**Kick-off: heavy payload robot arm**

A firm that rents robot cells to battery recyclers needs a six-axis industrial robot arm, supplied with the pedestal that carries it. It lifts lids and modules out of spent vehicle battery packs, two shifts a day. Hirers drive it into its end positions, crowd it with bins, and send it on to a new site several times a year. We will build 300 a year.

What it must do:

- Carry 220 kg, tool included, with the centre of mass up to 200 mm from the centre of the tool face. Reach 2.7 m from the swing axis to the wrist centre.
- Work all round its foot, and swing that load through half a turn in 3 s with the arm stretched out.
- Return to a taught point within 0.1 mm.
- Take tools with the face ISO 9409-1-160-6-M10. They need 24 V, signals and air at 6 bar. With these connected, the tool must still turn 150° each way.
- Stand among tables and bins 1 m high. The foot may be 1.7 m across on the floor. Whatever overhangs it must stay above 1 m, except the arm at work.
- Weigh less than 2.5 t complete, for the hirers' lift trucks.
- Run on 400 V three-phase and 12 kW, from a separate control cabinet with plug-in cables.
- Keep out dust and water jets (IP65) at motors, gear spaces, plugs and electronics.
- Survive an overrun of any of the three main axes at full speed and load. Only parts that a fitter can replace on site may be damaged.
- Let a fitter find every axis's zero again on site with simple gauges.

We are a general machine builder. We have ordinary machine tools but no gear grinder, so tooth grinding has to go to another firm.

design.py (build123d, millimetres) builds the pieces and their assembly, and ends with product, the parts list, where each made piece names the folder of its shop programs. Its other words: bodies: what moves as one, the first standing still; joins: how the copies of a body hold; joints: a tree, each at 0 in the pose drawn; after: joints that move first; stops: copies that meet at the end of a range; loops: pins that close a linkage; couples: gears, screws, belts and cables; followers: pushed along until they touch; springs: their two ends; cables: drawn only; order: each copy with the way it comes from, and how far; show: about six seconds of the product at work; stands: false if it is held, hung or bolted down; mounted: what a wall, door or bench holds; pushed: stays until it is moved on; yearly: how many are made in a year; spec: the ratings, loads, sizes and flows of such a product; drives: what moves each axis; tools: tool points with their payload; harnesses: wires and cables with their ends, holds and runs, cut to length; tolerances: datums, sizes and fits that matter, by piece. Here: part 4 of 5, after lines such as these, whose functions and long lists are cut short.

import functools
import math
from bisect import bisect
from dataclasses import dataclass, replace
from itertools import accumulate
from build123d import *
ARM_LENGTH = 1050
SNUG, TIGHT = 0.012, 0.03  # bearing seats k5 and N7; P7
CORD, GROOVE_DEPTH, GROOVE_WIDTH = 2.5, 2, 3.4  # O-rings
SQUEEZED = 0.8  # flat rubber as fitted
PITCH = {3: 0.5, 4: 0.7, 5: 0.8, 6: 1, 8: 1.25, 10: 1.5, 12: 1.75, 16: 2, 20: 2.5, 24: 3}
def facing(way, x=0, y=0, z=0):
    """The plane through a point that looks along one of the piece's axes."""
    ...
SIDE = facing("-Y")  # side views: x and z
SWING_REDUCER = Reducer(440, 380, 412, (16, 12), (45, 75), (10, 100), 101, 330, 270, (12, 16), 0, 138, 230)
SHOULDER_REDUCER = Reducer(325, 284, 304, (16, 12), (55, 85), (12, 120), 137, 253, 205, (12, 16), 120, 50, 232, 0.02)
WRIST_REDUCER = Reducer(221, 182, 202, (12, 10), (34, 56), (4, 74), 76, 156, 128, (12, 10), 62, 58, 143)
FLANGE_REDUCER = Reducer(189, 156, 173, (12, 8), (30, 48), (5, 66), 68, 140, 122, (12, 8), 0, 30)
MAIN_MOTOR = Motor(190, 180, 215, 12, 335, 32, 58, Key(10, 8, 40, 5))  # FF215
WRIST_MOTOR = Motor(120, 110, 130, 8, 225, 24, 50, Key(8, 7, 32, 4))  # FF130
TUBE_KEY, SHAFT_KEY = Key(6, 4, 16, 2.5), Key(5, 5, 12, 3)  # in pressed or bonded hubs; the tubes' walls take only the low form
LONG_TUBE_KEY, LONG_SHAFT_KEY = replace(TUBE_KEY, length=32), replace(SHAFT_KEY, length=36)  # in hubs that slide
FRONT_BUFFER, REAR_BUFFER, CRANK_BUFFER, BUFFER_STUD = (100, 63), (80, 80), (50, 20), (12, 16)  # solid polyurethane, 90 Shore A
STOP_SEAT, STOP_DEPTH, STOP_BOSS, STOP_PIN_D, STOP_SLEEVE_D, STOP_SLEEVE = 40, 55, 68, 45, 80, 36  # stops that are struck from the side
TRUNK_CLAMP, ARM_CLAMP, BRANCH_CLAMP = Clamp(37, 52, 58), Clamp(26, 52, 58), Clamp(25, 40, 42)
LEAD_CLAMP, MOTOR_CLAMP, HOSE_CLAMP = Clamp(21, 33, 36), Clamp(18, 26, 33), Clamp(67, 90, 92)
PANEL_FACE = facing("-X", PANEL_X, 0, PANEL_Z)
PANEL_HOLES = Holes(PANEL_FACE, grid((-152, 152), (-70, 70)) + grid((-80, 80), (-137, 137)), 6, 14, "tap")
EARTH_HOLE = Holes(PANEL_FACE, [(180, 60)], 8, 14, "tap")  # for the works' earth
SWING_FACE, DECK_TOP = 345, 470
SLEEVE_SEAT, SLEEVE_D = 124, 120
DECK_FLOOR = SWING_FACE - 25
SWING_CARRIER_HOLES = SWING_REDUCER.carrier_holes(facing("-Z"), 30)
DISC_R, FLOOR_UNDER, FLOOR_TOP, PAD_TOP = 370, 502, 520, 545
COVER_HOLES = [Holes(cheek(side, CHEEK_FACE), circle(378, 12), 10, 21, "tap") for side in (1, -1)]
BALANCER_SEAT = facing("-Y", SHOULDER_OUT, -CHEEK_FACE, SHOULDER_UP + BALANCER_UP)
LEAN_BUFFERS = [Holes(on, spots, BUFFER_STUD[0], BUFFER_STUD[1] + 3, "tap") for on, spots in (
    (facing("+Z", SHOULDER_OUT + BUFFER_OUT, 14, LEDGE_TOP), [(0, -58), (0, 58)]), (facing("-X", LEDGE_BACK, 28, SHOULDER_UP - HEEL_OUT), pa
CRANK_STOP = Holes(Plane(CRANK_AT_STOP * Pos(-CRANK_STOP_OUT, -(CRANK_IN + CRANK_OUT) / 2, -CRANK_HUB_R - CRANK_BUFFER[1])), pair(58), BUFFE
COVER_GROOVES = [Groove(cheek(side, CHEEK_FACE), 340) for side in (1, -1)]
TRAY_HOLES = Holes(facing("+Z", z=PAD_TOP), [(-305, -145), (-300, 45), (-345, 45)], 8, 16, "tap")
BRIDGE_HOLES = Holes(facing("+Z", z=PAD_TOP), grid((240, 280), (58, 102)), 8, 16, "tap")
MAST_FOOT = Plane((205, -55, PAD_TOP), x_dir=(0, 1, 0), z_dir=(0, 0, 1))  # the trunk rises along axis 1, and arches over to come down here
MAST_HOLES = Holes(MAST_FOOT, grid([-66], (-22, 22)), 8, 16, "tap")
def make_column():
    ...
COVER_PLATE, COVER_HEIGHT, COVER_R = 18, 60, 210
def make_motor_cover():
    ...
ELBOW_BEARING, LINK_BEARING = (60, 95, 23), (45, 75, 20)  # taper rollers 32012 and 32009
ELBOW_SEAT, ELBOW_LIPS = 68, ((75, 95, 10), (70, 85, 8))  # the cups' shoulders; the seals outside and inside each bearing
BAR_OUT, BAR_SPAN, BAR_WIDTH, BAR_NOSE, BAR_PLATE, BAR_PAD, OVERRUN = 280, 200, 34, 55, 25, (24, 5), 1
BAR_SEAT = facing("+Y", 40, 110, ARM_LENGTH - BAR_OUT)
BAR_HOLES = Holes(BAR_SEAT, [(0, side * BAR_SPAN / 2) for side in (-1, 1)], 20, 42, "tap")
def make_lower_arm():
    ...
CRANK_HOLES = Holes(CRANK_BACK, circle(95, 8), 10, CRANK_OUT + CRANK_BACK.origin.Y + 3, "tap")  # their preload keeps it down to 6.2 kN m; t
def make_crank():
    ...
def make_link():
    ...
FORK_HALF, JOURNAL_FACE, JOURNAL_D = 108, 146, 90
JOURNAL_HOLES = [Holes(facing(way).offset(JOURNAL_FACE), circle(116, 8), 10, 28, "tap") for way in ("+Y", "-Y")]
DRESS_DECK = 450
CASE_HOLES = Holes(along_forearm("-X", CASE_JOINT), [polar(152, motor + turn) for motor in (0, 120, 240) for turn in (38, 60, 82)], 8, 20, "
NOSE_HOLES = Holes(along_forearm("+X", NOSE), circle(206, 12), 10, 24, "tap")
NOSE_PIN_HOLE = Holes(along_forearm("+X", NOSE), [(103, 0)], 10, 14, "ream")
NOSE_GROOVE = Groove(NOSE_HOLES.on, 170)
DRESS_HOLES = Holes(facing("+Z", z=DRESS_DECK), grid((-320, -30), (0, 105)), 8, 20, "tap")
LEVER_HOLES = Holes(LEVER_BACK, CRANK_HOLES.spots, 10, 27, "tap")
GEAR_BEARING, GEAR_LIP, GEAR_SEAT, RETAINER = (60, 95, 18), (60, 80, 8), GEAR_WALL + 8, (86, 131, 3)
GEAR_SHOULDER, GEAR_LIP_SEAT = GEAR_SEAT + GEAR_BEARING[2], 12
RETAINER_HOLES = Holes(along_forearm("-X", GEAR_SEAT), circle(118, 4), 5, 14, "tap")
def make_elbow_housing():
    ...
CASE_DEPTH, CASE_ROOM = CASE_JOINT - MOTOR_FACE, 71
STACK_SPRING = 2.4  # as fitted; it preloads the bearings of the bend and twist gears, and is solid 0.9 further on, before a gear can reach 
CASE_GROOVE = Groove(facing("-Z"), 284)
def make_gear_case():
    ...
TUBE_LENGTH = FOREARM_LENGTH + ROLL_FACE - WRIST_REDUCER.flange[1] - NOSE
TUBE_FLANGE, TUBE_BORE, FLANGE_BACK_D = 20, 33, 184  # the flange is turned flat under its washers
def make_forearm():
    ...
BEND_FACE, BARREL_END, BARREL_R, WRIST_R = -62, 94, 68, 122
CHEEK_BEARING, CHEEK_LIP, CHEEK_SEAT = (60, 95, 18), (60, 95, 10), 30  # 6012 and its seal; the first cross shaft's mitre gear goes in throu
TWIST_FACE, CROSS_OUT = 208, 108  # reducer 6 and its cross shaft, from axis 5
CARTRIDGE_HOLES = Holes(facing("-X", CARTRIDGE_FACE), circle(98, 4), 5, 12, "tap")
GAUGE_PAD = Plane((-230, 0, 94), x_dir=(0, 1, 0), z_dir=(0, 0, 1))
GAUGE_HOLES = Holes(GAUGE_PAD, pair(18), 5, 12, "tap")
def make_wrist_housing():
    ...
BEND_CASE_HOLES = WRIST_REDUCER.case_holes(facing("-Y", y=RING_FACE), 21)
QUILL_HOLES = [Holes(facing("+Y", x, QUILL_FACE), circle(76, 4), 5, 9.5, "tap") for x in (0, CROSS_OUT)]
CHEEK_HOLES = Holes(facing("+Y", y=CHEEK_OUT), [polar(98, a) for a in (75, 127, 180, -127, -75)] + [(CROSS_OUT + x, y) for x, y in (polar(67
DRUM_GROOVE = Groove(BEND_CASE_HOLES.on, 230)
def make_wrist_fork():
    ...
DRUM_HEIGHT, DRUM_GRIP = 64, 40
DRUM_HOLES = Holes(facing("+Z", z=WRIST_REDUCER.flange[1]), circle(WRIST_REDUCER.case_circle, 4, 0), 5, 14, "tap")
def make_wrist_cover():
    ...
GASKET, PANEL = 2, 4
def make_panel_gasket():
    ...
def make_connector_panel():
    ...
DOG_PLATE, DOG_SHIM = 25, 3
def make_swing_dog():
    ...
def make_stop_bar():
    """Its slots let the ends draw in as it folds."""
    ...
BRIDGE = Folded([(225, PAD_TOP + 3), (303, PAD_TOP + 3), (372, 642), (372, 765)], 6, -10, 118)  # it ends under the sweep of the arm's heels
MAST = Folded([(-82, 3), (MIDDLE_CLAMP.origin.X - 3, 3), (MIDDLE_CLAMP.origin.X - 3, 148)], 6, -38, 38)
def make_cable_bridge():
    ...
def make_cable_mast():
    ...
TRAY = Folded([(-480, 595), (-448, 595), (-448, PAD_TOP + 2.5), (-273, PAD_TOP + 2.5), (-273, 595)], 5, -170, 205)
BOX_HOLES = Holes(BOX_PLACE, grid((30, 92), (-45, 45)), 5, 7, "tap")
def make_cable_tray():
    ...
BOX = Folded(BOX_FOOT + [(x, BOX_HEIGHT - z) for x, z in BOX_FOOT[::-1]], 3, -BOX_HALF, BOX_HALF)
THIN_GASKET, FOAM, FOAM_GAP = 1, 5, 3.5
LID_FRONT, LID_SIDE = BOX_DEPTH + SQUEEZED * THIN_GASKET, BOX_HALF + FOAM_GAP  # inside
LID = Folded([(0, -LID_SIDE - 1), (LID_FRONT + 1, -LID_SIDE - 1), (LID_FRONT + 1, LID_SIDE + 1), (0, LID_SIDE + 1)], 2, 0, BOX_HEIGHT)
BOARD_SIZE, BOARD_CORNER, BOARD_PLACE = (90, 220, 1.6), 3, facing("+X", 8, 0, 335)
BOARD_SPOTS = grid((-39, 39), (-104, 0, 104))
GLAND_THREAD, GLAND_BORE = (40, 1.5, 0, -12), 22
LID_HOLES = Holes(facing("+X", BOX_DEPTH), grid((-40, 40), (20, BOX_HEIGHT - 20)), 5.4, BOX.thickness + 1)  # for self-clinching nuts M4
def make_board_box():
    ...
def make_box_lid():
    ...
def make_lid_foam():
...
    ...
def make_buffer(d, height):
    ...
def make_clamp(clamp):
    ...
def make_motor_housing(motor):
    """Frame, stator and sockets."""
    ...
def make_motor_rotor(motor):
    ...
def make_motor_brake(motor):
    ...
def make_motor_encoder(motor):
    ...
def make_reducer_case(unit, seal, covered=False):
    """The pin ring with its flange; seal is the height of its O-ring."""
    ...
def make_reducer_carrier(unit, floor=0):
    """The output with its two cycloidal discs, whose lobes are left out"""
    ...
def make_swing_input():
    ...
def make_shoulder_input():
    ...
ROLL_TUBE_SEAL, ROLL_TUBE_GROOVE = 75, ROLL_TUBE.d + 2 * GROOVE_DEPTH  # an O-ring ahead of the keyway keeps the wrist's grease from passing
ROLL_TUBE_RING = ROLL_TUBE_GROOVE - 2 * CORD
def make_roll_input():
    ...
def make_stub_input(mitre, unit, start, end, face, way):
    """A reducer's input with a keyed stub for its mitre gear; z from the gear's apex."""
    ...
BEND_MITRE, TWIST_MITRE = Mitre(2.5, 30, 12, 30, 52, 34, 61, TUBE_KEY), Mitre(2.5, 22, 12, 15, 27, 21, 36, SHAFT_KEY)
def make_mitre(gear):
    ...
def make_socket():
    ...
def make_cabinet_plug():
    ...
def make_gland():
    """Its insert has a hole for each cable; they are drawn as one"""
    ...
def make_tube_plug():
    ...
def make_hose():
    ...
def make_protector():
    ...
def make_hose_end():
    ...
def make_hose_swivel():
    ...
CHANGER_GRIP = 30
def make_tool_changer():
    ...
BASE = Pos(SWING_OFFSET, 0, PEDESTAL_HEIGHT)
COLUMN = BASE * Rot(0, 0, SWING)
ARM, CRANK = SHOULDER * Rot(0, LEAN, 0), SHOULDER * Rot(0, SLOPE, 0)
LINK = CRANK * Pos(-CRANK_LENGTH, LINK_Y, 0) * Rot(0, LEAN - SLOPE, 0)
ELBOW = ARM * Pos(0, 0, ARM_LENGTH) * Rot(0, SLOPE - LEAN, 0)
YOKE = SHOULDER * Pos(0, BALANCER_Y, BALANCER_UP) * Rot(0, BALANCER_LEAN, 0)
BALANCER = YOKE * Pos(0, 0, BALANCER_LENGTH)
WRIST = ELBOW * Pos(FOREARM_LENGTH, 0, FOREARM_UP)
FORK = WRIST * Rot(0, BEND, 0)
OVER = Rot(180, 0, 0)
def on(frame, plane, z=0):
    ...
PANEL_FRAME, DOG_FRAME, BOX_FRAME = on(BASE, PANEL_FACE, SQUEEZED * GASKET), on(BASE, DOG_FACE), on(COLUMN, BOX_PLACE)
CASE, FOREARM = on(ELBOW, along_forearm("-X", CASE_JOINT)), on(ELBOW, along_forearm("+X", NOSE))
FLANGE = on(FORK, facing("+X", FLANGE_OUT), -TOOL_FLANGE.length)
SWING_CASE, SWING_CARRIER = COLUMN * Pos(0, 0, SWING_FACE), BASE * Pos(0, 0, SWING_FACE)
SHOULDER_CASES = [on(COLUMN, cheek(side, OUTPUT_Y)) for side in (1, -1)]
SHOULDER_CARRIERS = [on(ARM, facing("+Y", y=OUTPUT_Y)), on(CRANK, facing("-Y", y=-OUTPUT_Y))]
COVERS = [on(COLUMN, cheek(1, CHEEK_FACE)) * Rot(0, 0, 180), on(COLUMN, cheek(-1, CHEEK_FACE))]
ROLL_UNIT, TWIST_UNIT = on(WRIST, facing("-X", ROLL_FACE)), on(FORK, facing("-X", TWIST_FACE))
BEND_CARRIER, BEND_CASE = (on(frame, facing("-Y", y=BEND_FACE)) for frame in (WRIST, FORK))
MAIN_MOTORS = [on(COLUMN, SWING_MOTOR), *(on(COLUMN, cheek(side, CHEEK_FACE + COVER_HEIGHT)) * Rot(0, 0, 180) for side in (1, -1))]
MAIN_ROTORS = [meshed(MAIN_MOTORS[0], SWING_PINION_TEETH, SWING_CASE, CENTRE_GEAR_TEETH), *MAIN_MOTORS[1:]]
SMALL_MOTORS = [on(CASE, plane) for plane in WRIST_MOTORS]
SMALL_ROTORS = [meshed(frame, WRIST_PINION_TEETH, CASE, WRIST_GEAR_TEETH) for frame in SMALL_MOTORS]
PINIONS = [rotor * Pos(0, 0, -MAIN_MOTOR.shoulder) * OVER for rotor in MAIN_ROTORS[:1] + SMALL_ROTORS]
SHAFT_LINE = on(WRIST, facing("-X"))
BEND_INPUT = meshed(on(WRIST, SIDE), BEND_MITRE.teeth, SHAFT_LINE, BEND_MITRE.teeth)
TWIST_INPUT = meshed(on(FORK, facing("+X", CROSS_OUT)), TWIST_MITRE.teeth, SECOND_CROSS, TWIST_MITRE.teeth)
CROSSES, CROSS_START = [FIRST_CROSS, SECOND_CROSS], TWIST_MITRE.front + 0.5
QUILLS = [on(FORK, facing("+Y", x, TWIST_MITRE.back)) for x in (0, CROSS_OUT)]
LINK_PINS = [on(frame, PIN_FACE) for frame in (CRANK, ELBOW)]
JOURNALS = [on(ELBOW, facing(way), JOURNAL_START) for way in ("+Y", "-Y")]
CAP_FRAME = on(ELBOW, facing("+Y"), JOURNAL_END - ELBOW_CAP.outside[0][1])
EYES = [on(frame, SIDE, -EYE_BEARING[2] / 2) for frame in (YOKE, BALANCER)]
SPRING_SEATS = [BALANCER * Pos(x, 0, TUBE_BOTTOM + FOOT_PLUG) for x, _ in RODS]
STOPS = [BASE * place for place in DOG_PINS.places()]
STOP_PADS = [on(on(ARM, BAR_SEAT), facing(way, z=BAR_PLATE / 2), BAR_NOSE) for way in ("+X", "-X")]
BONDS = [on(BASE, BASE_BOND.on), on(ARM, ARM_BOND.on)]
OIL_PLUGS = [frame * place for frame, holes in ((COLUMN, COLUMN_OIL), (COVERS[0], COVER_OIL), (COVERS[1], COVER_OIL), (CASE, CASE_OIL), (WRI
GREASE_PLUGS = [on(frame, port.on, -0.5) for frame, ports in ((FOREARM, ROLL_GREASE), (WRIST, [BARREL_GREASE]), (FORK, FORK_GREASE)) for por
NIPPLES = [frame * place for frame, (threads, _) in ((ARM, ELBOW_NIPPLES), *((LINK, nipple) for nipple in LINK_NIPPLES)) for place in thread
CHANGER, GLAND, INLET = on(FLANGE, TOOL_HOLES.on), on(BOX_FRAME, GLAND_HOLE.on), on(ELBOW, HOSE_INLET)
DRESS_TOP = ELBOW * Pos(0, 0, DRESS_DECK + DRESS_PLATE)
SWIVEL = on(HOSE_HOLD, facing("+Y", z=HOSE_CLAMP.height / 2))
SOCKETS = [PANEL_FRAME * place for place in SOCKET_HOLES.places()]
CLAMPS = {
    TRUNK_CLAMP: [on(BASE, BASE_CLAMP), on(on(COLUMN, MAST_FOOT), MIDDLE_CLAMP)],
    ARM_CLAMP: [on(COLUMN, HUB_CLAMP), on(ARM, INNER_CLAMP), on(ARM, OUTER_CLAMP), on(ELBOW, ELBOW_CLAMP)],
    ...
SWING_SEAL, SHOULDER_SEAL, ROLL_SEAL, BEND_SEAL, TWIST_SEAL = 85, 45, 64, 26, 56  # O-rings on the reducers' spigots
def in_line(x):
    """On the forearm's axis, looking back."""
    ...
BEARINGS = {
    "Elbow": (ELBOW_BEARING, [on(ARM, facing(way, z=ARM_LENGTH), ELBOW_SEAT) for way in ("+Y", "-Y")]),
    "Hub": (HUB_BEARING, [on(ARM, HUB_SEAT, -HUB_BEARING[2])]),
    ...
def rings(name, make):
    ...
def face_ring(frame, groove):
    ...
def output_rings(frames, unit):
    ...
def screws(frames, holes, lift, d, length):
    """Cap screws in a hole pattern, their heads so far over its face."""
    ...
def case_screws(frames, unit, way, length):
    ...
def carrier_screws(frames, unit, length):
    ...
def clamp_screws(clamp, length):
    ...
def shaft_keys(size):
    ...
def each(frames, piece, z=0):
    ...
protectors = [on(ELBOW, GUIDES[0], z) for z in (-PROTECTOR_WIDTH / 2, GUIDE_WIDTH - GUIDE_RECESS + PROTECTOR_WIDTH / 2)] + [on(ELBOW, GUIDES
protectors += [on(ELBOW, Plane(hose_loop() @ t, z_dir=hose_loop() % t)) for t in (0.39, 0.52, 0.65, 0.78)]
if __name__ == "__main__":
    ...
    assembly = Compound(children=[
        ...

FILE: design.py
        SWING_CARRIER * Pos(0, 0, -SLEEVE.outside[0][1] - LINER_PROUD) * make_sleeve_liner(),  # Sleeve liner-1
        on(BASE, PANEL_FACE) * make_panel_gasket(),  # Panel gasket-1
        PANEL_FRAME * make_connector_panel(),  # Connector panel-1
        *each([BASE * place for place in PANEL_HOLES.places()], make_ring(6.4, 12, 1.6)),  # Panel washer
        *screws([BASE], PANEL_HOLES, SQUEEZED * GASKET + PANEL, 6, 16),  # Panel screw
        BASE * EARTH_HOLE.places()[0] * make_ring(8.4, 15, 1.6),  # Earth lock washer-1
        *screws([BASE], EARTH_HOLE, 1.6, 8, 12),  # Earth screw
        *each(BONDS, make_ring(6.4, 11, 1.6)),  # Bonding lock washer
        *each(BONDS, make_cap_screw(6, 10), 1.6),  # Bonding screw
        *each(SOCKETS[:8], make_socket()),  # Panel socket
        SOCKETS[8] * make_socket(),  # Air bulkhead-1
        *each(SOCKETS[:8], make_cabinet_plug(), 26),  # Cabinet plug
        DOG_FRAME * make_ring(STOP_PIN_D + 0.1, 55, DOG_SHIM),  # Dog shim-1
        DOG_FRAME * Pos(0, 0, DOG_SHIM) * make_swing_dog(),  # Swing dog-1
        DOG_FRAME * Pos(0, 0, DOG_SHIM + DOG_PLATE) * make_ring(46, 56, STOP_SLEEVE - DOG_SHIM - DOG_PLATE),  # Dog wave spring-1
        *each(STOPS, make_stop_pin(), -STOP_DEPTH),  # Stop pin
        *each(STOPS[:2], make_ring(STOP_PIN_D, STOP_SLEEVE_D, STOP_SLEEVE)),  # Buffer sleeve
        *each([COLUMN * place for place in LEAN_BUFFERS[0].places()], make_buffer(*FRONT_BUFFER)),  # Buffer
        *each([COLUMN * place for place in LEAN_BUFFERS[1].places()], make_buffer(*REAR_BUFFER)),  # Rear buffer
        *each([COLUMN * place for place in CRANK_STOP.places()], make_buffer(*CRANK_BUFFER)),  # Crank buffer

        SWING_CASE * make_reducer_case(SWING_REDUCER, SWING_SEAL),  # Swing reducer case-1
        SWING_CARRIER * make_reducer_carrier(SWING_REDUCER),  # Swing reducer carrier-1
        SWING_CASE * make_swing_input(),  # Swing reducer input-1
        SWING_CASE * Pos(0, 0, SWING_SEAL) * spigot_ring(SWING_REDUCER.pilot),  # Swing O ring-1
        *output_rings([SWING_CARRIER], SWING_REDUCER),  # Swing output O ring
        *case_screws([SWING_CASE], SWING_REDUCER, "-Z", 50),  # Swing case screw
        *screws([SWING_CARRIER], SWING_CARRIER_HOLES, SWING_FACE - DECK_FLOOR, 16, 50),  # Swing carrier screw
        on(SWING_CASE, INPUT_HOLES.on) * make_centre_gear(),  # Centre gear-1
        *screws([SWING_CASE], INPUT_HOLES, 12, 8, 25),  # Centre gear screw
        COLUMN * make_column(),  # Column-1
        COLUMN * Pos(0, 0, FLOOR_TOP - 6) * make_lip_seal(SLEEVE_D, 150, 12),  # Sleeve seal-1
        *each(OIL_PLUGS, make_oil_plug()),  # Oil plug
        *each(GREASE_PLUGS, make_grease_plug()),  # Grease plug
        *each(NIPPLES, make_grease_nipple()),  # Grease nipple
        *each(MAIN_MOTORS, make_motor_housing(MAIN_MOTOR)),  # Main motor stator
        *each(MAIN_ROTORS, make_motor_rotor(MAIN_MOTOR)),  # Main motor rotor
        *each(MAIN_MOTORS, make_motor_brake(MAIN_MOTOR)),  # Main motor brake
        *each(MAIN_MOTORS, make_motor_encoder(MAIN_MOTOR)),  # Main motor encoder
        *each(MAIN_MOTORS, spigot_ring(MAIN_MOTOR.pilot), -MAIN_MOTOR.pilot_length / 2),  # Main pilot O ring
        *screws(MAIN_MOTORS, MAIN_MOTOR.holes(Plane.XY, 0), MAIN_MOTOR.flange, 12, 35),  # Main motor screw
        PINIONS[0] * make_swing_pinion(),  # Swing pinion-1
        *each([PINIONS[0] * Pos(0, 0, 49), *(eye * Pos(0, 0, EYE_BEARING[2]) for eye in EYES)], make_ring(13, 37, 3)),  # End washer
        *each([PINIONS[0] * Pos(0, 0, 49), *(eye * Pos(0, 0, EYE_BEARING[2]) for eye in EYES)], make_cap_screw(12, 25), 3),  # End screw

        *each(SHOULDER_CASES[:1], make_reducer_case(SHOULDER_REDUCER, SHOULDER_SEAL)),  # Shoulder reducer case
        *each(SHOULDER_CARRIERS[:1], make_reducer_carrier(SHOULDER_REDUCER, 20)),  # Shoulder reducer carrier
        SHOULDER_CASES[0] * Rot(0, 0, 180) * make_shoulder_input(),  # Shoulder reducer input-1
        *each(SHOULDER_CASES[1:], make_reducer_case(SHOULDER_REDUCER, SHOULDER_SEAL)),  # Crank reducer case
        *each(SHOULDER_CARRIERS[1:], make_reducer_carrier(SHOULDER_REDUCER, 20)),  # Crank reducer carrier
        SHOULDER_CASES[1] * Rot(0, 0, 180) * make_shoulder_input(),  # Crank reducer input-1
        *each(SHOULDER_CASES, spigot_ring(SHOULDER_REDUCER.pilot), SHOULDER_SEAL),  # Shoulder O ring
        *output_rings(SHOULDER_CARRIERS, SHOULDER_REDUCER),  # Shoulder output O ring
        *[face_ring(COLUMN, groove) for groove in COVER_GROOVES],  # Cover O ring
        *case_screws(SHOULDER_CASES, SHOULDER_REDUCER, "+Z", 50),  # Shoulder case screw
        *carrier_screws(SHOULDER_CARRIERS, SHOULDER_REDUCER, 140),  # Shoulder carrier screw
        *each(COVERS, make_motor_cover()),  # Motor cover
        *screws(COVERS, replace(COVER_HOLES[0], on=Plane.XY), COVER_PLATE - 10.5, 10, 25),  # Cover screw
        ARM * make_lower_arm(),  # Lower arm-1
        on(ARM, BAR_SEAT) * make_stop_bar(),  # Stop bar-1
        *each(STOP_PADS, make_ring(0, *BAR_PAD)),  # Stop pad
        *each([ARM * place for place in BAR_HOLES.places(BAR_PLATE)], make_ring(21, 37, 3)),  # Stop bar washer
        *screws([ARM], BAR_HOLES, BAR_PLATE + 3, 20, 60),  # Stop bar screw
        CRANK * make_crank(),  # Crank-1
        *rings("Hub", make_outer_ring),  # Hub bearing outer
        *rings("Hub", make_inner_ring),  # Hub bearing inner
        LINK * make_link(),  # Link-1
        LINK_PINS[0] * Pos(0, 0, -LINK_PIN.outside[2][1]) * make_link_pin(),  # Link pin-1
        *screws([CRANK], CRANK_HOLES, PIN_FLANGE - PIN_SINK[1], 10, 30),  # Link pin screw
        LINK_PINS[1] * Pos(0, 0, -LEVER_PIN.outside[2][1]) * make_lever_pin(),  # Lever pin-1
        *screws([ELBOW], LEVER_HOLES, PIN_FLANGE - PIN_SINK[1], 10, 30),  # Lever pin screw
        *each([on(LINK, facing("+Y", z=z)) for z in (0, ARM_LENGTH)], make_link_spacer(), -LINK_SPACER.length / 2),  # Link spacer
        *rings("Link", make_seal_disc),  # Link seal disc
        *rings("Link", make_cup),  # Link bearing cup
        *rings("Link", make_cone),  # Link bearing cone
        *each(LINK_PINS, make_end_plate(), PIN_STACK),  # End plate
        *screws(LINK_PINS, END_PLATE_HOLES, PIN_STACK - END_PLATE_HOLES.sink[1], 6, 16),  # End plate screw

        on(COLUMN, BALANCER_SEAT, COVER_PLATE - BALANCER_PIN.outside[0][1]) * make_balancer_pin(),  # Balancer pin-1
        BALANCER * make_balancer_tube(),  # Balancer tube-1
        BALANCER * make_balancer_head(),  # Balancer head-1
        BALANCER * make_balancer_foot(),  # Balancer foot-1
        *[s for holes in HEAD_HOLES + FOOT_SIDE_HOLES for s in screws([BALANCER], holes, BOX_TUBE[0] / 2 - PLUG[1][0], 10, 25)],  # Balancer screw
        on(BALANCER, SIDE, BOX_TUBE[1] / 2) * make_tube_plug(),  # Tube plug-1
        *each(SPRING_SEATS, make_ring(ROD_BUSH[0] + 0.08, ROD_BUSH[1] + 2 * TIGHT, ROD_BUSH[2]), 1 - FOOT_PLUG - FOOT_FLANGE),  # Rod bush
        *each(SPRING_SEATS, make_outer_guide_tube(), -GUIDE_TUBES["outer"][2]),  # Outer guide tube
        *each(SPRING_SEATS, make_inner_guide_tube(), -GUIDE_TUBES["inner"][2]),  # Inner guide tube
        *each(SPRING_SEATS, make_outer_spring()),  # Outer spring
        *each(SPRING_SEATS, make_inner_spring(), -INNER_SEAT),  # Inner spring
        YOKE * make_yoke(),  # Yoke-1
        *each([YOKE * Pos(x, 0, YOKE_TOP + ROD_LENGTH) for x, _ in RODS], make_pull_rod(), -ROD.length),  # Pull rod
        YOKE * Pos(0, 0, PISTON_UNDER) * make_piston(),  # Piston-1
        YOKE * Pos(0, 0, PISTON_UNDER + PISTON) * make_piston_shoe(),  # Piston shoe-1
        *screws([YOKE], SHOE_HOLES, PISTON_UNDER + SHOE - SHOE_CUTS[1].sink[1], 6, 20),  # Shoe screw
        *screws([YOKE], PISTON_HOLES, PISTON_UNDER, 16, 40),  # Piston screw
        *rings("Eye", make_outer_ring),  # Eye bearing outer
        *rings("Eye", make_inner_ring),  # Eye bearing inner

        ELBOW * make_elbow_housing(),  # Elbow housing-1
        *rings("Elbow", make_cup),  # Elbow bearing cup
        *rings("Elbow", make_cone),  # Elbow bearing cone
        *each(JOURNALS, make_elbow_journal()),  # Elbow journal
        *each([on(ELBOW, holes.on) for holes in JOURNAL_HOLES], make_journal_shim()),  # Journal shim
        *[s for holes in JOURNAL_HOLES for s in screws([ELBOW], holes, JOURNAL_END - JOURNAL_FACE, 10, 40)],  # Journal screw
        on(ELBOW, SIDE, -AXLE_END) * make_long_journal(),  # Long journal-1
        on(ELBOW, SIDE, -ELBOW_SPACER.length / 2) * make_elbow_spacer(),  # Elbow spacer-1
        CAP_FRAME * Pos(0, 0, ELBOW_CAP.inside[0][1]) * make_cap_screw(20, 50),  # Axle screw-1
        *each(BEARINGS["Elbow"][1], make_lip_seal(*ELBOW_LIPS[0]), ELBOW_BEARING[2] + 1),  # Elbow outer seal
        *each([seat * OVER for seat in BEARINGS["Elbow"][1]], make_lip_seal(*ELBOW_LIPS[1]), 1),  # Elbow inner seal
        CAP_FRAME * make_elbow_cap(),  # Elbow cap-1
        face_ring(ELBOW, NOSE_GROOVE),  # Forearm O ring-1
        face_ring(CASE, CASE_GROOVE),  # Gear case O ring-1
        FOREARM * make_forearm(),  # Forearm-1
        ELBOW * NOSE_PIN_HOLE.places(-NOSE_PIN_HOLE.depth)[0] * make_dowel(10, 24),  # Dowel-1
        *each([ELBOW * place for place in NOSE_HOLES.places(TUBE_FLANGE)], make_ring(10.5, 21, 4)),  # Forearm washer
        *screws([ELBOW], NOSE_HOLES, TUBE_FLANGE + 4, 10, 45),  # Forearm screw
        CASE * make_gear_case(),  # Gear case-1
        *screws([ELBOW], CASE_HOLES, CASE_DEPTH, 8, 110),  # Gear case screw
        *each(SMALL_MOTORS, make_motor_housing(WRIST_MOTOR)),  # Wrist motor stator
        *each(SMALL_ROTORS, make_motor_rotor(WRIST_MOTOR)),  # Wrist motor rotor
        *each(SMALL_MOTORS, make_motor_brake(WRIST_MOTOR)),  # Wrist motor brake
        *each(SMALL_MOTORS, make_motor_encoder(WRIST_MOTOR)),  # Wrist motor encoder
        *each(SMALL_MOTORS, spigot_ring(WRIST_MOTOR.pilot), -WRIST_MOTOR.pilot_length / 2),  # Wrist pilot O ring
        *screws(SMALL_MOTORS, WRIST_MOTOR.holes(Plane.XY, 0), WRIST_MOTOR.flange, 8, 30),  # Wrist motor screw
        PINIONS[1] * make_roll_pinion(),  # Roll pinion-1
        PINIONS[2] * make_bend_pinion(),  # Bend pinion-1
        PINIONS[3] * make_twist_pinion(),  # Twist pinion-1
        *each(PINIONS[1:], make_ring(9, 28, 3), 41),  # Pinion washer
        *each(PINIONS[1:], make_cap_screw(8, 20), 44),  # Pinion screw
        in_line(GEAR_SEAT + ROLL_GEAR.blank.outside[0][1]) * make_roll_gear(),  # Roll gear-1
        in_line(GEAR_SEAT) * make_bearing_retainer(),  # Bearing retainer-1
        *screws([ELBOW], RETAINER_HOLES, RETAINER[2], 5, 14),  # Retainer screw
        in_line(GEAR_SHOULDER + GEAR_CIRCLIP[2]) * make_circlip(*GEAR_CIRCLIP),  # Gear circlip-1
        BEARINGS["Bend gear"][1][0] * make_bend_gear(),  # Bend gear-1
        BEARINGS["Twist gear"][1][0] * make_twist_gear(),  # Twist gear-1
        BEARINGS["Twist gear"][1][1] * Pos(0, 0, 7) * make_ring(33, 36.6, STACK_SPRING),  # Gear wave spring-1
        in_line(GEAR_SHOULDER + GEAR_LIP_SEAT - GEAR_LIP[2]) * OVER * make_lip_seal(*GEAR_LIP),  # Roll gear seal-1
        in_line(ROLL_TUBE.front - ROLL_TUBE.length + SEAL_SUNK) * OVER * make_tube_seal(BEND_TUBE, ROLL_TUBE, 4),  # Bend tube seal-1
        in_line(BEND_TUBE.front - BEND_TUBE.length + SEAL_SUNK) * OVER * make_tube_seal(TWIST_SHAFT, BEND_TUBE, 3),  # Twist shaft seal-1
        *rings("Roll gear", make_outer_ring),  # Roll gear bearing outer
        *rings("Roll gear", make_inner_ring),  # Roll gear bearing inner
        *rings("Bend gear", make_outer_ring),  # Bend gear bearing outer
        *rings("Bend gear", make_inner_ring),  # Bend gear bearing inner
        *rings("Twist gear", make_outer_ring),  # Twist gear bearing outer
        *rings("Twist gear", make_inner_ring),  # Twist gear bearing inner
        in_line(ROLL_TUBE.front) * make_roll_tube(),  # Roll tube-1
        in_line(BEND_TUBE.front) * make_bend_tube(),  # Bend tube-1
        in_line(TWIST_SHAFT.front) * make_twist_shaft(),  # Twist shaft-1
        *each([in_line(x) for x in ROLL_TUBE.steadies], make_ring(BEND_TUBE.d + 0.04, ROLL_TUBE.bore + 2 * TIGHT, STEADY_WIDTH)),  # Bend steady bearing
        *each([in_line(x) for x in BEND_TUBE.steadies], make_ring(TWIST_SHAFT.d + 0.04, BEND_TUBE.bore + TIGHT, STEADY_WIDTH)),  # Twist steady bearing
        *shaft_keys(LONG_TUBE_KEY),  # Long tube key
        *shaft_keys(TUBE_KEY),  # Tube key
        SHAFT_LINE * key_at(TUBE_KEY, BEND_MITRE.bore, PINION_NOSE + PINION_SHAFT_KEY),  # Tube key-2
        *shaft_keys(LONG_SHAFT_KEY),  # Long shaft key
        *shaft_keys(SHAFT_KEY),  # Shaft key
        *[cross * key_at(SHAFT_KEY, TWIST_MITRE.bore, CROSS_START + z) for cross in CROSSES for z in CROSS_SHAFT_KEYS],  # Shaft key

        ROLL_UNIT * make_reducer_case(WRIST_REDUCER, ROLL_SEAL),  # Roll reducer case-1
        ROLL_UNIT * make_reducer_carrier(WRIST_REDUCER),  # Roll reducer carrier-1
        ROLL_UNIT * make_roll_input(),  # Roll reducer input-1
        ROLL_UNIT * Pos(0, 0, ROLL_TUBE_SEAL) * make_o_ring(ROLL_TUBE_RING),  # Roll tube O ring-1
        BEND_CASE * make_reducer_case(WRIST_REDUCER, BEND_SEAL, True),  # Bend reducer case-1
        BEND_CARRIER * make_reducer_carrier(WRIST_REDUCER),  # Bend reducer carrier-1
        BEND_INPUT * make_stub_input(BEND_MITRE, WRIST_REDUCER, 66, 142, -BEND_FACE, 1),  # Bend reducer input-1
        *each([ROLL_UNIT * Pos(0, 0, ROLL_SEAL), BEND_CASE * Pos(0, 0, BEND_SEAL)], spigot_ring(WRIST_REDUCER.pilot)),  # Wrist O ring
        *output_rings([ROLL_UNIT, BEND_CARRIER], WRIST_REDUCER),  # Wrist output O ring
        FOREARM * Pos(0, 0, TUBE_LENGTH - TUBE_BORE) * make_seal_plate(),  # Seal plate-1
        FOREARM * Pos(0, 0, TUBE_LENGTH - TUBE_BORE + SEAL_PLATE.length) * OVER * make_lip_seal(*ROLL_LIP),  # Roll seal-1
        *case_screws([ROLL_UNIT], WRIST_REDUCER, "-Z", 40),  # Roll case screw
        *case_screws([BEND_CASE], WRIST_REDUCER, "+Z", 40),  # Bend case screw
        *carrier_screws([ROLL_UNIT, BEND_CARRIER], WRIST_REDUCER, 80),  # Wrist carrier screw
        WRIST * make_wrist_housing(),  # Wrist housing-1
        on(WRIST, GAUGE_PAD) * make_gauge_cap(),  # Gauge cap-1

        *screws([WRIST], GAUGE_HOLES, GAUGE_HEIGHT - GAUGE_CAP_HOLES.sink[1], 5, 30),  # Gauge cap screw
        SHAFT_LINE * Pos(0, 0, BEND_MITRE.back) * make_pinion_cartridge(),  # Pinion cartridge-1
        *screws([WRIST], CARTRIDGE_HOLES, 6, 5, 16),  # Cartridge screw
        on(WRIST, CARTRIDGE_HOLES.on) * make_cartridge_shim(),  # Cartridge shim-1
        SHAFT_LINE * Pos(0, 0, PINION_NOSE) * make_pinion_shaft(),  # Pinion shaft-1
        SHAFT_LINE * Pos(0, 0, PINION_NOSE) * make_ring(TWIST_SHAFT.d + 0.04, 21, 12),  # Needle bearing-1
        *each([SHAFT_LINE * Pos(0, 0, z) for z in THRUST_PLACES], make_ring(THRUST_BEARING[0] + 0.04, THRUST_BEARING[1] - 0.2, THRUST_BEARING[2])),  # Thrust bearing
        *each([SHAFT_LINE * Pos(0, 0, z) for z in (THRUST_PLACES[0], CIRCLIP_PLACE)], make_ring(15.1, 21, GEAR_SHIM), -GEAR_SHIM),  # Thrust shim
        SHAFT_LINE * Pos(0, 0, CIRCLIP_PLACE) * make_circlip(*CIRCLIP),  # Circlip-1
        *rings("Cartridge", make_outer_ring),  # Cartridge bearing outer
        *rings("Cartridge", make_inner_ring),  # Cartridge bearing inner
        *rings("Tail", make_outer_ring),  # Tail bearing outer
        *rings("Tail", make_inner_ring),  # Tail bearing inner
        *each([SHAFT_LINE, BEND_INPUT], make_mitre(BEND_MITRE)),  # Bend mitre gear
        *each([SHAFT_LINE, *CROSSES, TWIST_INPUT], make_mitre(TWIST_MITRE)),  # Twist mitre gear
        *rings("Cheek", make_outer_ring),  # Cheek bearing outer
        *rings("Cheek", make_inner_ring),  # Cheek bearing inner
        BEARINGS["Cheek"][1][0] * Pos(0, 0, CHEEK_BEARING[2] + 1) * make_lip_seal(*CHEEK_LIP),  # Cheek seal-1
        FORK * make_wrist_fork(),  # Wrist fork-1
        on(FORK, BEND_CASE_HOLES.on) * make_wrist_cover(),  # Wrist cover-1
        face_ring(FORK, DRUM_GROOVE),  # Wrist cover O ring-1
        *each([on(FORK, BEND_CASE_HOLES.on) * Pos(x, y) for x, y in DRUM_HOLES.spots], make_ring(5.2, 9, 1), DRUM_GRIP),  # Copper washer
        *screws([FORK], replace(DRUM_HOLES, on=BEND_CASE_HOLES.on), DRUM_GRIP + 1, 5, 30),  # Wrist cover screw
        *each(QUILLS, make_quill()),  # Quill
        *each([on(FORK, holes.on) for holes in QUILL_HOLES], make_quill_shim()),  # Quill shim
        *[s for holes in QUILL_HOLES for s in screws([FORK], holes, 6, 5, 14)],  # Quill screw
        *rings("Quill", make_outer_ring),  # Quill bearing outer
        *rings("Quill", make_inner_ring),  # Quill bearing inner
        *each(CROSSES, make_cross_shaft(), CROSS_START),  # Cross shaft
        *each(CROSSES, make_cheek_gear(), TWIST_MITRE.back + QUILL.length),  # Cheek gear
        on(FORK, CHEEK_HOLES.on) * make_cheek_gasket(),  # Cheek gasket-1
        on(FORK, CHEEK_HOLES.on, SQUEEZED * THIN_GASKET) * make_cheek_cover(),  # Cheek cover-1
        *screws([FORK], CHEEK_HOLES, SQUEEZED * THIN_GASKET + CHEEK_COVER, 5, 14),  # Cheek cover screw
        TWIST_UNIT * make_reducer_case(FLANGE_REDUCER, TWIST_SEAL),  # Twist reducer case-1
        TWIST_UNIT * make_reducer_carrier(FLANGE_REDUCER),  # Twist reducer carrier-1
        TWIST_UNIT * Pos(0, 0, 1) * make_sealing_cap(*TWIST_CAP),  # Sealing cap-1
        TWIST_INPUT * make_stub_input(TWIST_MITRE, FLANGE_REDUCER, 38, 90 - RUNNING_GAP, TWIST_FACE - CROSS_OUT, -1),  # Twist reducer input-1
        TWIST_UNIT * Pos(0, 0, TWIST_SEAL) * spigot_ring(FLANGE_REDUCER.pilot),  # Twist O ring-1
        *case_screws([TWIST_UNIT], FLANGE_REDUCER, "-Z", 30),  # Twist case screw
        FLANGE * make_tool_flange(),  # Tool flange-1
        *screws([FLANGE], TOOL_FLANGE_CUTS[0], -TOOL_FLANGE_CUTS[0].sink[1], 8, 25),  # Flange screw
        FLANGE * TOOL_PIN_HOLE.places(-12)[0] * make_dowel(10, 24),  # Dowel-2
        CHANGER * make_tool_changer(),  # Tool changer-1
        *screws([FLANGE], TOOL_HOLES, CHANGER_GRIP, 10, 45),  # Changer screw

        COLUMN * make_cable_bridge(),  # Cable bridge-1
        *screws([COLUMN], BRIDGE_HOLES, BRIDGE.thickness, 8, 16),  # Bridge screw
        on(COLUMN, MAST_FOOT) * make_cable_mast(),  # Cable mast-1
        *screws([COLUMN], MAST_HOLES, MAST.thickness, 8, 16),  # Mast screw
        COLUMN * make_cable_tray(),  # Cable tray-1
        *screws([COLUMN], TRAY_HOLES, TRAY.thickness, 8, 16),  # Tray screw
        BOX_FRAME * make_board_box(),  # Board box-1
        *screws([COLUMN], BOX_HOLES, BOX.thickness, 5, 8),  # Box screw
        on(BOX_FRAME, SIDE) * make_box_lid(),  # Box lid-1
        *each([on(BOX_FRAME, SIDE, z) for z in (-LID_SIDE, LID_SIDE - FOAM)], make_lid_foam()),  # Lid foam
        *each([on(BOX_FRAME, LID_HOLES.on) * Pos(0, z) for _, z in LID_HOLES.spots[::2]], make_lid_gasket()),  # Lid gasket
        *each([BOX_FRAME * place * OVER for place in LID_HOLES.places(-BOX.thickness)], make_clinch_nut()),  # Lid nut
        *screws([BOX_FRAME], LID_HOLES, SQUEEZED * THIN_GASKET + LID.thickness, 4, 8),  # Lid screw
        GLAND * make_gland(),  # Cable gland-1
        GLAND * Pos(0, 0, -BOX.thickness) * OVER * make_gland_nut(),  # Gland nut-1
        on(BOX_FRAME, BOARD_PLACE) * make_encoder_board(),  # Encoder board-1
        *each([on(BOX_FRAME, BOARD_PLACE) * Pos(x, y) for x, y in BOARD_SPOTS], make_ring(3, 4.2, 8), -8),  # Standoff
        *each([on(BOX_FRAME, BOARD_PLACE) * Pos(x, y) for x, y in BOARD_SPOTS], make_cap_screw(3, 6), BOARD_SIZE[2]),  # Board screw
        *each(CLAMPS[TRUNK_CLAMP], make_clamp(TRUNK_CLAMP)),  # Trunk clamp
        *each(CLAMPS[ARM_CLAMP], make_clamp(ARM_CLAMP)),  # Arm clamp
        *each(CLAMPS[BRANCH_CLAMP], make_clamp(BRANCH_CLAMP)),  # Branch clamp
        *each(CLAMPS[LEAD_CLAMP], make_clamp(LEAD_CLAMP)),  # Lead clamp
        *each(CLAMPS[MOTOR_CLAMP], make_clamp(MOTOR_CLAMP)),  # Wall clamp
        *each(CLAMPS[HOSE_CLAMP], make_clamp(HOSE_CLAMP)),  # Conduit clamp
        *clamp_screws(TRUNK_CLAMP, 65),  # Trunk clamp screw
        *clamp_screws(ARM_CLAMP, 65),  # Arm clamp screw
        *clamp_screws(BRANCH_CLAMP, 50),  # Branch clamp screw
        *clamp_screws(LEAD_CLAMP, 45),  # Lead clamp screw
        *clamp_screws(MOTOR_CLAMP, 45),  # Wall clamp screw
        *clamp_screws(HOSE_CLAMP, 100),  # Conduit clamp screw

        ELBOW * Pos(0, 0, DRESS_DECK) * make_dress_plate(),  # Dress plate-1
        *screws([ELBOW], DRESS_HOLES, DRESS_PLATE, 8, 25),  # Dress screw
        DRESS_TOP * make_dress_rail(),  # Dress rail-1
        *each([DRESS_TOP * place for place in RAIL_HOLES.places()], make_rail_post()),  # Rail post
        *each([DRESS_TOP * place * OVER for place in RAIL_HOLES.places(-RAIL[1] - DRESS_PLATE)], make_cap_screw(6, 30)),  # Rail screw
        *each([on(ELBOW, guide) for guide in GUIDES], make_hose_guide()),  # Hose guide
        *each([ELBOW * place for place in GUIDE_SCREWS], make_cap_screw(8, 25)),  # Guide screw
        on(ELBOW, GUIDES[1], GUIDE_WIDTH - GUIDE_RECESS + 0.5) * Rot(0, 0, GUARD_TURN) * make_spring_guard(),  # Spring guard-1
        on(ELBOW, GUIDES[2], SPRING_FLOOR) * make_return_spring(),  # Return spring-1
        DRESS_TOP * make_hood(),  # Hood-1
        *screws([ELBOW], HOOD_HOLES, DRESS_DECK + DRESS_PLATE, 5, 14),  # Hood screw
        ELBOW * make_hose(),  # Conduit-1
        *each(protectors, make_protector()),  # Protector
        INLET * make_hose_end(),  # Conduit end-1
        SWIVEL * make_hose_swivel(),  # Conduit swivel-1
        on(CHANGER, CHANGER_HOLES.on) * make_hose_bracket(),  # Hose bracket-1
        *screws([CHANGER], CHANGER_HOLES, BRACKET, 8, 20),  # Bracket screw
    ])


# ------------------------------------------------------------------ parts list
GREY, STEEL_BLUE, BLACK, DARK = "#b4b3ad paint", "#868d95 paint", "#202124 paint", "#3a3c40 paint"
IRON, CAST_ALUMINIUM, ALUMINIUM, SHEET_ALUMINIUM = "ductile iron", "aluminium A356", "aluminium 6061-T6", "aluminium 5052-H32"  # castings leave the foundry heat-treated: GJS-500-7 stress-relieved, A356 as T6
MILD, C45, ALLOY, GEAR_STEEL, ACETAL = "mild steel S235", "steel C45", "alloy steel 42CrMo4", "case-hardening steel 16MnCr5", "acetal (POM)"


def made(material, finish, *names, **more):
    return {name: {"folder": name.lower().replace(" ", "_"), "material": material, "finish": finish, **more} for name in names}


def bought(name, grams, finish="steel", material="steel", **more):
    return {"bought": name, "grams": grams, "finish": finish, "material": material, **more}


def thread(male, d, pitch, z0, z1):
    return [{"male": male, "d": d, "pitch": pitch, "from": [0, 0, z0], "to": [0, 0, z1]}]


def tapped(holes):
    return [{"male": False, "d": holes.d, "pitch": holes.pitch, "from": point(place), "to": point(place, 0, 0, -holes.depth)} for place in holes.places()]


def point(frame, x=0, y=0, z=0):
    return [round(v, 4) for v in (frame * Pos(x, y, z)).position]


def way(frame, axis="+Z", length=1):
    local = facing(axis).z_dir if isinstance(axis, str) else Vector(axis)
    return [round(v, 8) for v in (frame * Pos(local * length)).position - frame.position]


def motor_pieces(name, motor, rating, grams):
    parts = dict(zip(("stator", "rotor", "brake", "encoder"), grams))
    pieces = {f"{name} {part}": bought(rating, mass, BLACK if part == "stator" else "steel") for part, mass in parts.items()}
    pieces[f"{name} rotor"]["threads"] = tapped(motor.end_hole)
    return pieces


def reducer_pieces(name, rating, grams, **holes):
    return {f"{name} reducer {part}": bought(f"cycloidal reducer with main bearings, {rating}", mass, **({"threads": tapped(holes[part])} if part in holes else {}))
            for part, mass in zip(("case", "carrier", "input"), grams)}


def bearing_pieces(name, kind, grams, parts=("outer", "inner")):
    size = "x".join(map(str, BEARINGS[name][0]))
    return {f"{name} bearing {part}": bought(f"{kind} {size}", round(grams * share)) for part, share in zip(parts, (0.65, 0.35))}


CAP_SCREWS = {  # class 12.9; they go into metal with medium thread lock, earth and bonding screws excepted
    "M20x60": ["Stop bar"], "M20x50": ["Axle"], "M16x140": ["Shoulder carrier"], "M16x50": ["Swing carrier"], "M16x45": ["Deck"], "M16x40": ["Piston"], "M12x50": ["Swing case", "Shoulder case"], "M12x35": ["Main motor"], "M12x25": ["End"],
    "M10x80": ["Wrist carrier"], "M10x45": ["Changer", "Forearm"], "M10x30": ["Link pin", "Lever pin"], "M10x40": ["Roll case", "Bend case", "Journal"], "M10x25": ["Cover", "Balancer"], "M8x110": ["Gear case"], "M8x30": ["Wrist motor", "Twist case"],
    "M8x25": ["Centre gear", "Flange", "Dress", "Guide"], "M8x20": ["Pinion", "Bracket"], "M8x16": ["Bridge", "Mast", "Tray"], "M8x12": ["Earth"], "M6x100": ["Conduit clamp"], "M6x65": ["Trunk clamp", "Arm clamp"], "M6x50": ["Branch clamp"],
    "M6x45": ["Lead clamp", "Wall clamp"], "M6x30": ["Rail"], "M6x20": ["Shoe"], "M6x16": ["Panel", "End plate"], "M6x10": ["Bonding"], "M5x30": ["Gauge cap", "Wrist cover"], "M5x16": ["Cartridge"], "M5x14": ["Quill", "Retainer", "Cheek cover", "Hood"], "M5x8": ["Box"],
    "M4x8": ["Lid"], "M3x6": ["Board"],
}
O_RINGS = {"Swing": SWING_REDUCER.pilot, "Shoulder": SHOULDER_REDUCER.pilot, "Wrist": WRIST_REDUCER.pilot, "Twist": FLANGE_REDUCER.pilot, "Main pilot": MAIN_MOTOR.pilot, "Wrist pilot": WRIST_MOTOR.pilot}
FACE_RINGS = {"Swing output": SWING_REDUCER.face_ring, "Shoulder output": SHOULDER_REDUCER.face_ring, "Wrist output": WRIST_REDUCER.face_ring,
              "Cover": COVER_GROOVES[0].d, "Forearm": NOSE_GROOVE.d, "Gear case": CASE_GROOVE.d, "Wrist cover": DRUM_GROOVE.d}
CLAMP_NAMES = {"Trunk": TRUNK_CLAMP, "Arm": ARM_CLAMP, "Branch": BRANCH_CLAMP, "Lead": LEAD_CLAMP, "Wall": MOTOR_CLAMP, "Conduit": HOSE_CLAMP}
SWING_RATIO, SHOULDER_RATIO, CRANK_RATIO, WRIST_RATIO, TWIST_RATIO = 35.6, 210, 190, 121, 81

PIECES = {
    **made(MILD, STEEL_BLUE, "Floor flange", "Pedestal shell", "Top plate", "Board box", "Box lid"),
    **made(MILD, GREY, "Gusset", "Shelf", "Connector panel", "Cable bridge", "Cable mast", "Cable tray"),
    **made(MILD, DARK, "Front pad", "Rear pad"),
    **made(IRON, GREY, "Base", "Deck", "Column", "Motor cover", "Lower arm", "Crank", "Link"),
    **made(IRON, GREY, "Yoke", threads=tapped(YOKE_CUTS[-1])),
    **made(CAST_ALUMINIUM, GREY, "Elbow housing", "Gear case", "Forearm", "Wrist housing", "Wrist fork", "Wrist cover", "Balancer head"),
    **made(ALUMINIUM, GREY, "Balancer foot"),
    **made(C45, GREY, "Elbow cap"),
    **made(ALLOY, GREY, "Elbow journal"),
    **made(ALUMINIUM, "#8d9ca1 paint", "Spring guard"),
    **made(SHEET_ALUMINIUM, GREY, "Cheek cover"),
    **made(SHEET_ALUMINIUM, DARK, "Dress plate"),
    **made(MILD, BLACK, "Balancer tube", "Hose bracket"),
    **made("structural steel S355", GREY, "Swing dog", "Stop bar"),
    **made("structural steel S355", "steel", "Piston", "Bearing retainer", "Cable sleeve", "Roll tube", "Outer guide tube", "Inner guide tube"),
    **made(C45, "steel", "Pinion cartridge", "Quill", "Link spacer", "Elbow spacer"),
    **made("hardened shaft steel", "steel", "Twist shaft", "Bend tube"),  # ground h6; the needle bearings run on them
    **made("steel DC01", "steel", "Cartridge shim", "Quill shim", "Journal shim"),
    **made(ALUMINIUM, "aluminium", "Seal plate", "Dress rail"),
    **made(C45, "zinc steel", "End plate"),
    **made(C45, "chrome", "Pull rod", threads=thread(True, *ROD_THREAD)),
    **made(ALLOY, "steel", "Link pin", "Lever pin", "Stop pin", "Balancer pin", "Pinion shaft", "Cross shaft"),
    **made(ALLOY, "steel", "Long journal", threads=tapped(LONG_JOURNAL_CUTS[0]) + tapped(LONG_JOURNAL_CUTS[1])),
    **made(ALLOY, "blackened steel", "Tool flange"),
    **made(GEAR_STEEL, "steel", "Centre gear", "Swing pinion", "Roll pinion", "Bend pinion", "Twist pinion", "Roll gear", "Bend gear", "Twist gear", "Cheek gear"),
    **made("spring steel", "blackened steel", "Outer spring", "Inner spring", "Return spring"),
    **made(ACETAL, "black plastic", "Hose guide", "Gauge cap", "Piston shoe", "Sleeve liner"),
    **made("ABS", "#c9cdd0 plastic", "Hood"),
    **made("rubber NBR", "black rubber", "Panel gasket", "Cheek gasket", "Lid gasket"),
    **made("foam", "black rubber", "Lid foam"),  # closed-cell EPDM
    **made("FR4", "green plastic", "Encoder board"),

    **motor_pieces("Main motor", MAIN_MOTOR, "AC servomotor 400 V 5 kW 32 N m, to 3500 rpm, 24 V holding brake 48 N m, multi-turn absolute encoder", (15000, 6200, 2500, 300)),
    **motor_pieces("Wrist motor", WRIST_MOTOR, "AC servomotor 400 V 3 kW 9.6 N m, to 3500 rpm, 24 V holding brake 13 N m, multi-turn absolute encoder", (6000, 1700, 1000, 300)),
    **reducer_pieces("Swing", f"hollow, size 320, ratio {SWING_RATIO}", (29000, 42000, 2500), carrier=SWING_CARRIER_HOLES, input=INPUT_HOLES),
    **reducer_pieces("Shoulder", f"size 500, ratio {SHOULDER_RATIO}", (14000, 41000, 2300)),
    **reducer_pieces("Crank", f"size 500, ratio {CRANK_RATIO}", (14000, 41000, 2300)),
    **reducer_pieces("Roll", f"hollow input, size 125, ratio {WRIST_RATIO}", (5100, 7800, 1200)),
    **reducer_pieces("Bend", f"size 125, ratio {WRIST_RATIO}", (5100, 7800, 1500), case=DRUM_HOLES),
    **reducer_pieces("Twist", f"size 80, ratio {TWIST_RATIO}", (2600, 6300, 350), carrier=TWIST_CARRIER_HOLES),
    **{f"{name} mitre gear": bought(f"case-hardened mitre gear, ground to grade 6, module {gear.module}, {gear.teeth} teeth, face {gear.face}, bore {gear.bore} with keyway", grams)
       for name, gear, grams in (("Bend", BEND_MITRE, 420), ("Twist", TWIST_MITRE, 150))},
    **bearing_pieces("Elbow", "taper roller bearing 32012", 590, ("cone", "cup")),
    **bearing_pieces("Link", "taper roller bearing 32009", 340, ("cone", "cup")),
    **bearing_pieces("Eye", "sealed spherical roller bearing BS2-2206-2RS", 340),
    **bearing_pieces("Hub", "ball bearing 6220-2RS C4", 3200),
    **bearing_pieces("Roll gear", "ball bearing 6012-2RS", 420),
    **bearing_pieces("Bend gear", "ball bearing 6808-2RS", 34),
    **bearing_pieces("Cartridge", "ball bearing 6006-2RS", 120),
    **bearing_pieces("Tail", "ball bearing 61907-2RS", 80),
    **bearing_pieces("Cheek", "ball bearing 6012", 410),
    **{f"{name} bearing {ring}": {"bought": f"BEARING {number}"} for name, number in (("Twist gear", 6805), ("Quill", 6202)) for ring in ("outer", "inner")},
    "Needle bearing": bought("drawn cup needle bearing HK1512", 11),
    "Bend steady bearing": bought("sealed drawn cup needle bearing HK2820-2RS", 38),
    "Twist steady bearing": bought("sealed drawn cup needle bearing HK1520-2RS", 18),
    "Thrust bearing": bought("needle thrust bearing AXK 1528 with two washers AS 1528", 10),
    "Rod bush": bought("PTFE-lined plain bearing bush 35x39x20", 35, "bronze", "bronze"),

    **{f"{name} screw": {"bought": f"ISO4762 {size}", "finish": "zinc steel"} for size, names in CAP_SCREWS.items() for name in names},
    **{f"{name} O ring": {"bought": f"ORING {seat - 2 * GROOVE_DEPTH}x{CORD}"} for name, seat in O_RINGS.items()},
    **{f"{name} O ring": {"bought": f"ORING {inside}x{CORD}"} for name, inside in FACE_RINGS.items()},
    "Roll tube O ring": {"bought": f"ORING {ROLL_TUBE_RING:g}x{CORD}"},
    **{name: {"bought": size} for name, size in {"Base bolt": "ISO4017 M24x80", "Base pin": "ISO2338 20x60", "Dowel": "ISO2338 10x24",
                                                 "Standoff": "STANDOFF M3x8", "Lid nut": "CLINCH M4",
                                                 "Panel washer": "ISO7089 M6"}.items()},
    "Earth lock washer": bought("serrated lock washer DIN 6798 A 8.4", 0.8, "zinc steel"),  # its teeth cut through the paint; drawn as a plain ring
    "Bonding lock washer": bought("serrated lock washer DIN 6798 A 6.4", 0.4, "zinc steel"),
    "Base washer": bought("hardened washer 25x44x4", 32),
    "Stop bar washer": bought("hardened washer 21x37x3", 17),
    "End washer": bought("large washer 13x37x3", 22),
    "Pinion washer": bought("large washer 9x28x3", 13),
    "Copper washer": bought("sealing washer DIN 7603 A 5x9x1", 0.4, "copper", "copper"),
    "Forearm washer": bought("hardened washer 10.5x21x4", 8),
    "Thrust shim": bought("shim washer DIN 988 15x21x0.5", 0.7),
    "Circlip": bought("circlip DIN 471 15x1", 0.7, "blackened steel", "spring steel", flexible=True),  # drawn evenly wide
    "Gear circlip": bought("circlip DIN 471 60x2", 13, "blackened steel", "spring steel", flexible=True),
    "Dog shim": bought("support washer DIN 988 45x55x3", 18),
    "Dog wave spring": bought("multi-turn wave spring 46x56, free 14, 200 N at 8", 20, material="spring steel"),  # the wave springs are drawn as plain rings
    "Gear wave spring": bought("nested wave spring for a 37 bore, free 4.5, 150 N at 2.4, solid at 1.5", 3, material="spring steel"),
    "Grease plug": bought("taper screw plug DIN 906 M10x1", 3, "zinc steel", threads=thread(True, 10, 1, 0, -8)),
    "Grease nipple": bought("grease nipple DIN 71412 A M6", 3, "zinc steel", threads=thread(True, 6, PITCH[6], 0, -5.5)),
    "Oil plug": bought("screw plug DIN 908 M12x1.5 with seal", 14, "zinc steel", threads=thread(True, 12, 1.5, 0, -12)),
    **{f"{name} key": bought(f"parallel key DIN 6885 {key.width}x{key.height}x{key.length}", grams)
       for name, key, grams in (("Tube", TUBE_KEY, 3), ("Shaft", SHAFT_KEY, 2), ("Long tube", LONG_TUBE_KEY, 6), ("Long shaft", LONG_SHAFT_KEY, 7))},
    "Link seal disc": bought("Nilos sealing ring 32009 XAV", 7, "zinc steel"),
    "Elbow outer seal": bought("radial shaft seal 75x95x10", 32, "black rubber", "rubber NBR"),
    "Elbow inner seal": bought("radial shaft seal 70x85x8", 20, "black rubber", "rubber NBR"),
    "Roll gear seal": bought("radial shaft seal 60x80x8", 22, "black rubber", "rubber FKM"),
    "Bend tube seal": bought("radial shaft seal 28x35x4", 2, "black rubber", "rubber FKM"),
    "Twist shaft seal": bought("radial shaft seal 15x21x3", 1, "black rubber", "rubber FKM"),
    "Sleeve seal": bought("radial shaft seal 120x150x12", 60, "black rubber", "rubber NBR"),
    "Cheek seal": bought("radial shaft seal 60x95x10", 40, "black rubber", "rubber NBR"),
    "Sealing cap": bought(f"bore sealing cap {TWIST_CAP[0]}x{TWIST_CAP[1]}, rubber on a steel cup", 7, "black rubber", "rubber NBR"),
    "Roll seal": bought("radial shaft seal 55x72x8", 16, "black rubber", "rubber FKM"),
    **{name: bought(f"polyurethane stop buffer {d}x{height}, 90 Shore A, on a steel plate with M{BUFFER_STUD[0]} stud", grams, "black rubber", "TPU", threads=thread(True, BUFFER_STUD[0], PITCH[BUFFER_STUD[0]], 0, -BUFFER_STUD[1]))
       for name, (d, height), grams in (("Buffer", FRONT_BUFFER, 800), ("Rear buffer", REAR_BUFFER, 620), ("Crank buffer", CRANK_BUFFER, 90))},
    "Stop pad": bought("self-adhesive polyurethane buffer pad 24x5", 3, "black rubber", "TPU"),
    "Buffer sleeve": bought("polyurethane buffer tube 80x45x36", 150, "black rubber", "TPU"),
    "Rail post": bought("hexagon spacer M6x35, tapped through", 17, "zinc steel", threads=thread(False, 6, PITCH[6], 0, POST)),
    "Tube plug": bought("blanking plug 56", 7, "black plastic", "LDPE"),
    "Cable gland": bought("split cable gland M40x1.5 with multi-hole insert, IP66", 60, "black plastic", "PA6", threads=thread(True, *GLAND_THREAD)),
    "Gland nut": bought("gland lock nut M40x1.5", 8, "black plastic", "PA6", threads=thread(False, *GLAND_THREAD[:2], 0, 7)),
    **{f"{name} clamp": bought(f"split cable clamp DIN 3015, bore {clamp.bore}", round(0.024 * clamp.spacing * clamp.height), "black plastic", "PP") for name, clamp in CLAMP_NAMES.items()},
    "Panel socket": bought("M23 panel socket, M20x1.5 thread, 630 V 28 A", 90, "nickel", "zinc", threads=thread(True, 20, 1.5, 0, -12) + thread(True, 23, 1, 26, 40)),
    "Air bulkhead": bought("air bulkhead coupling M20x1.5, 10 bar", 110, "nickel", "brass", threads=thread(True, 20, 1.5, 0, -12)),
    "Cabinet plug": bought("M23 cable plug with bend relief, 630 V 28 A", 180, "black plastic", "zinc", threads=thread(False, 23, 1, 0, 14)),
    "Conduit": bought("corrugated polyurethane conduit hose NW 56, with tool lead and air hose drawn in", 2800, "#262c47 plastic", "TPU", tube=HOSE_D),
    "Protector": bought("split protector clamp ring for conduit NW 56", 50, "#1d2030 plastic", "PA6"),
    "Conduit end": bought("conduit end clamp with M17 socket and air coupling", 240, "black plastic", "PA6"),
    "Conduit swivel": bought("conduit swivel end with M17 socket and air coupling", 300, "black plastic", "PA6"),
    "Tool changer": bought("tool changer, robot side, ISO 9409-1-160-6-M10", 6500, BLACK, "aluminium", threads=tapped(CHANGER_HOLES)),
}


# ------------------------------------------------------------------ what moves as one
def n(name, first=1, last=None):
    """Copies by number: one, or a run of them."""
    return [f"{name}-{k}" for k in range(first, (last or first) + 1)]


def ones(*names, copy=1):
    return [f"{name}-{copy}" for name in names]


def runs(first, last, *names):
    return [copy for name in names for copy in n(name, first, last)]


def clamped(name, first, last):
    return n(f"{name} clamp", first, last) + n(f"{name} clamp screw", 2 * first - 1, 2 * last)


def motor_cases(name):
    return runs(1, 3, f"{name} motor stator", f"{name} motor brake", f"{name} motor encoder", f"{name} pilot O ring") + n(f"{name} motor screw", 1, 12)


def link_pin(k):
    return ones("Link spacer", "End plate", copy=k) + runs(2 * k - 1, 2 * k, "Link bearing cone", "Link seal disc") + n("End plate screw", 3 * k - 2, 3 * k)


def cross_shaft(k):
    return ones("Cross shaft", "Cheek gear", copy=k) + n("Twist mitre gear", k + 1) + n("Shaft key", 2 * k, 2 * k + 1) + n("Quill bearing inner", 2 * k - 1, 2 * k)


WRIST_AXES = ("Roll", "Bend", "Twist")
BODIES = {
    "base": ones("Floor flange", "Base", "Deck", "Swing reducer carrier"),
    "dog": ones("Swing dog"),
    "column": ones("Column", "Swing reducer case", "Shoulder reducer case", "Crank reducer case", "Swing O ring", "Sleeve seal", "Balancer pin", "Eye bearing inner", "Cable bridge", "Cable mast", "Cable tray", "Board box", "Box lid",
                   "Cable gland", "Gland nut", "Encoder board") + motor_cases("Main") + runs(1, 2, "Buffer", "Rear buffer", "Crank buffer", "Motor cover", "Shoulder O ring", "Cover O ring", "Lid foam", "Lid gasket") + n("Swing case screw", 1, 16) + n("Shoulder case screw", 1, 32) + n("Cover screw", 1, 24)
              + runs(1, 6, "Oil plug", "Standoff", "Board screw") + ones("End washer", "End screw", copy=2) + runs(1, 4, "Bridge screw", "Box screw", "Lid screw", "Lid nut")
              + n("Tray screw", 1, 3) + clamped("Trunk", 2, 2) + clamped("Arm", 1, 1) + clamped("Branch", 1, 2) + clamped("Lead", 1, 1) + clamped("Wall", 1, 2) + n("Mast screw", 1, 2),
    "swing input": ones("Swing reducer input", "Centre gear") + n("Centre gear screw", 1, 8),
    "swing rotor": ones("Main motor rotor", "Swing pinion", "End washer", "End screw"),
    "shoulder rotor": ones("Shoulder reducer input") + n("Main motor rotor", 2),
    "crank rotor": ones("Crank reducer input") + n("Main motor rotor", 3),
    "lower arm": ones("Lower arm", "Shoulder reducer carrier", "Shoulder output O ring", "Hub bearing outer", "Stop bar") + n("Shoulder carrier screw", 1, 12) + runs(1, 2, "Stop pad", "Stop bar washer", "Stop bar screw")
                 + runs(1, 2, "Elbow bearing cup", "Elbow outer seal", "Elbow inner seal", "Grease nipple") + ones("Bonding lock washer", "Bonding screw", copy=2) + clamped("Arm", 2, 3),
    "crank": ones("Crank", "Crank reducer carrier", "Hub bearing inner", "Link pin") + n("Link pin screw", 1, 8) + n("Shoulder output O ring", 2) + n("Shoulder carrier screw", 13, 24) + link_pin(1),
    "link": ones("Link") + n("Link bearing cup", 1, 4) + n("Grease nipple", 3, 4),
    "balancer": ones("Balancer tube", "Balancer head", "Balancer foot", "Tube plug") + n("Balancer screw", 1, 8) + n("Eye bearing outer", 2) + runs(1, 2, "Rod bush", "Outer spring", "Inner spring", "Outer guide tube", "Inner guide tube"),
    "yoke": ones("Yoke", "Piston", "Piston shoe", "Eye bearing outer") + runs(1, 2, "Pull rod", "Piston screw", "Shoe screw"),
    # The wrist draws the conduit out of its guides against the return spring, by 340 mm at most, and straightens its loop; it is listed with the forearm
    "forearm": ones("Elbow housing", "Forearm", "Gear case", "Long journal", "Elbow spacer", "Axle screw", "Lever pin", "Elbow cap", "Dowel", "Roll reducer case", "Wrist O ring", "Roll gear bearing outer",
                    "Dress plate", "Dress rail", "Spring guard", "Return spring", "Hood", "Conduit", "Conduit end", "Gear wave spring", "Roll gear seal", "Bearing retainer") + link_pin(2) + motor_cases("Wrist") + ones("End washer", "End screw", copy=3)
               + runs(1, 2, "Elbow bearing cone", "Elbow journal", "Journal shim", "Hood screw", "Grease plug") + ones("Eye bearing inner", "Twist gear bearing outer", copy=2) + runs(1, 12, "Forearm washer", "Forearm screw", "Roll case screw")
               + n("Gear case screw", 1, 9) + n("Oil plug", 7, 8) + n("Dress screw", 1, 4) + runs(1, 3, "Hose guide", "Rail post", "Rail screw") + n("Guide screw", 1, 6) + n("Lever pin screw", 1, 8) + n("Journal screw", 1, 16) + n("Protector", 1, 7)
               + ones("Forearm O ring", "Gear case O ring", "Seal plate", "Roll seal") + n("Retainer screw", 1, 4) + n("Oil plug", 10) + clamped("Arm", 4, 4) + clamped("Lead", 2, 2),
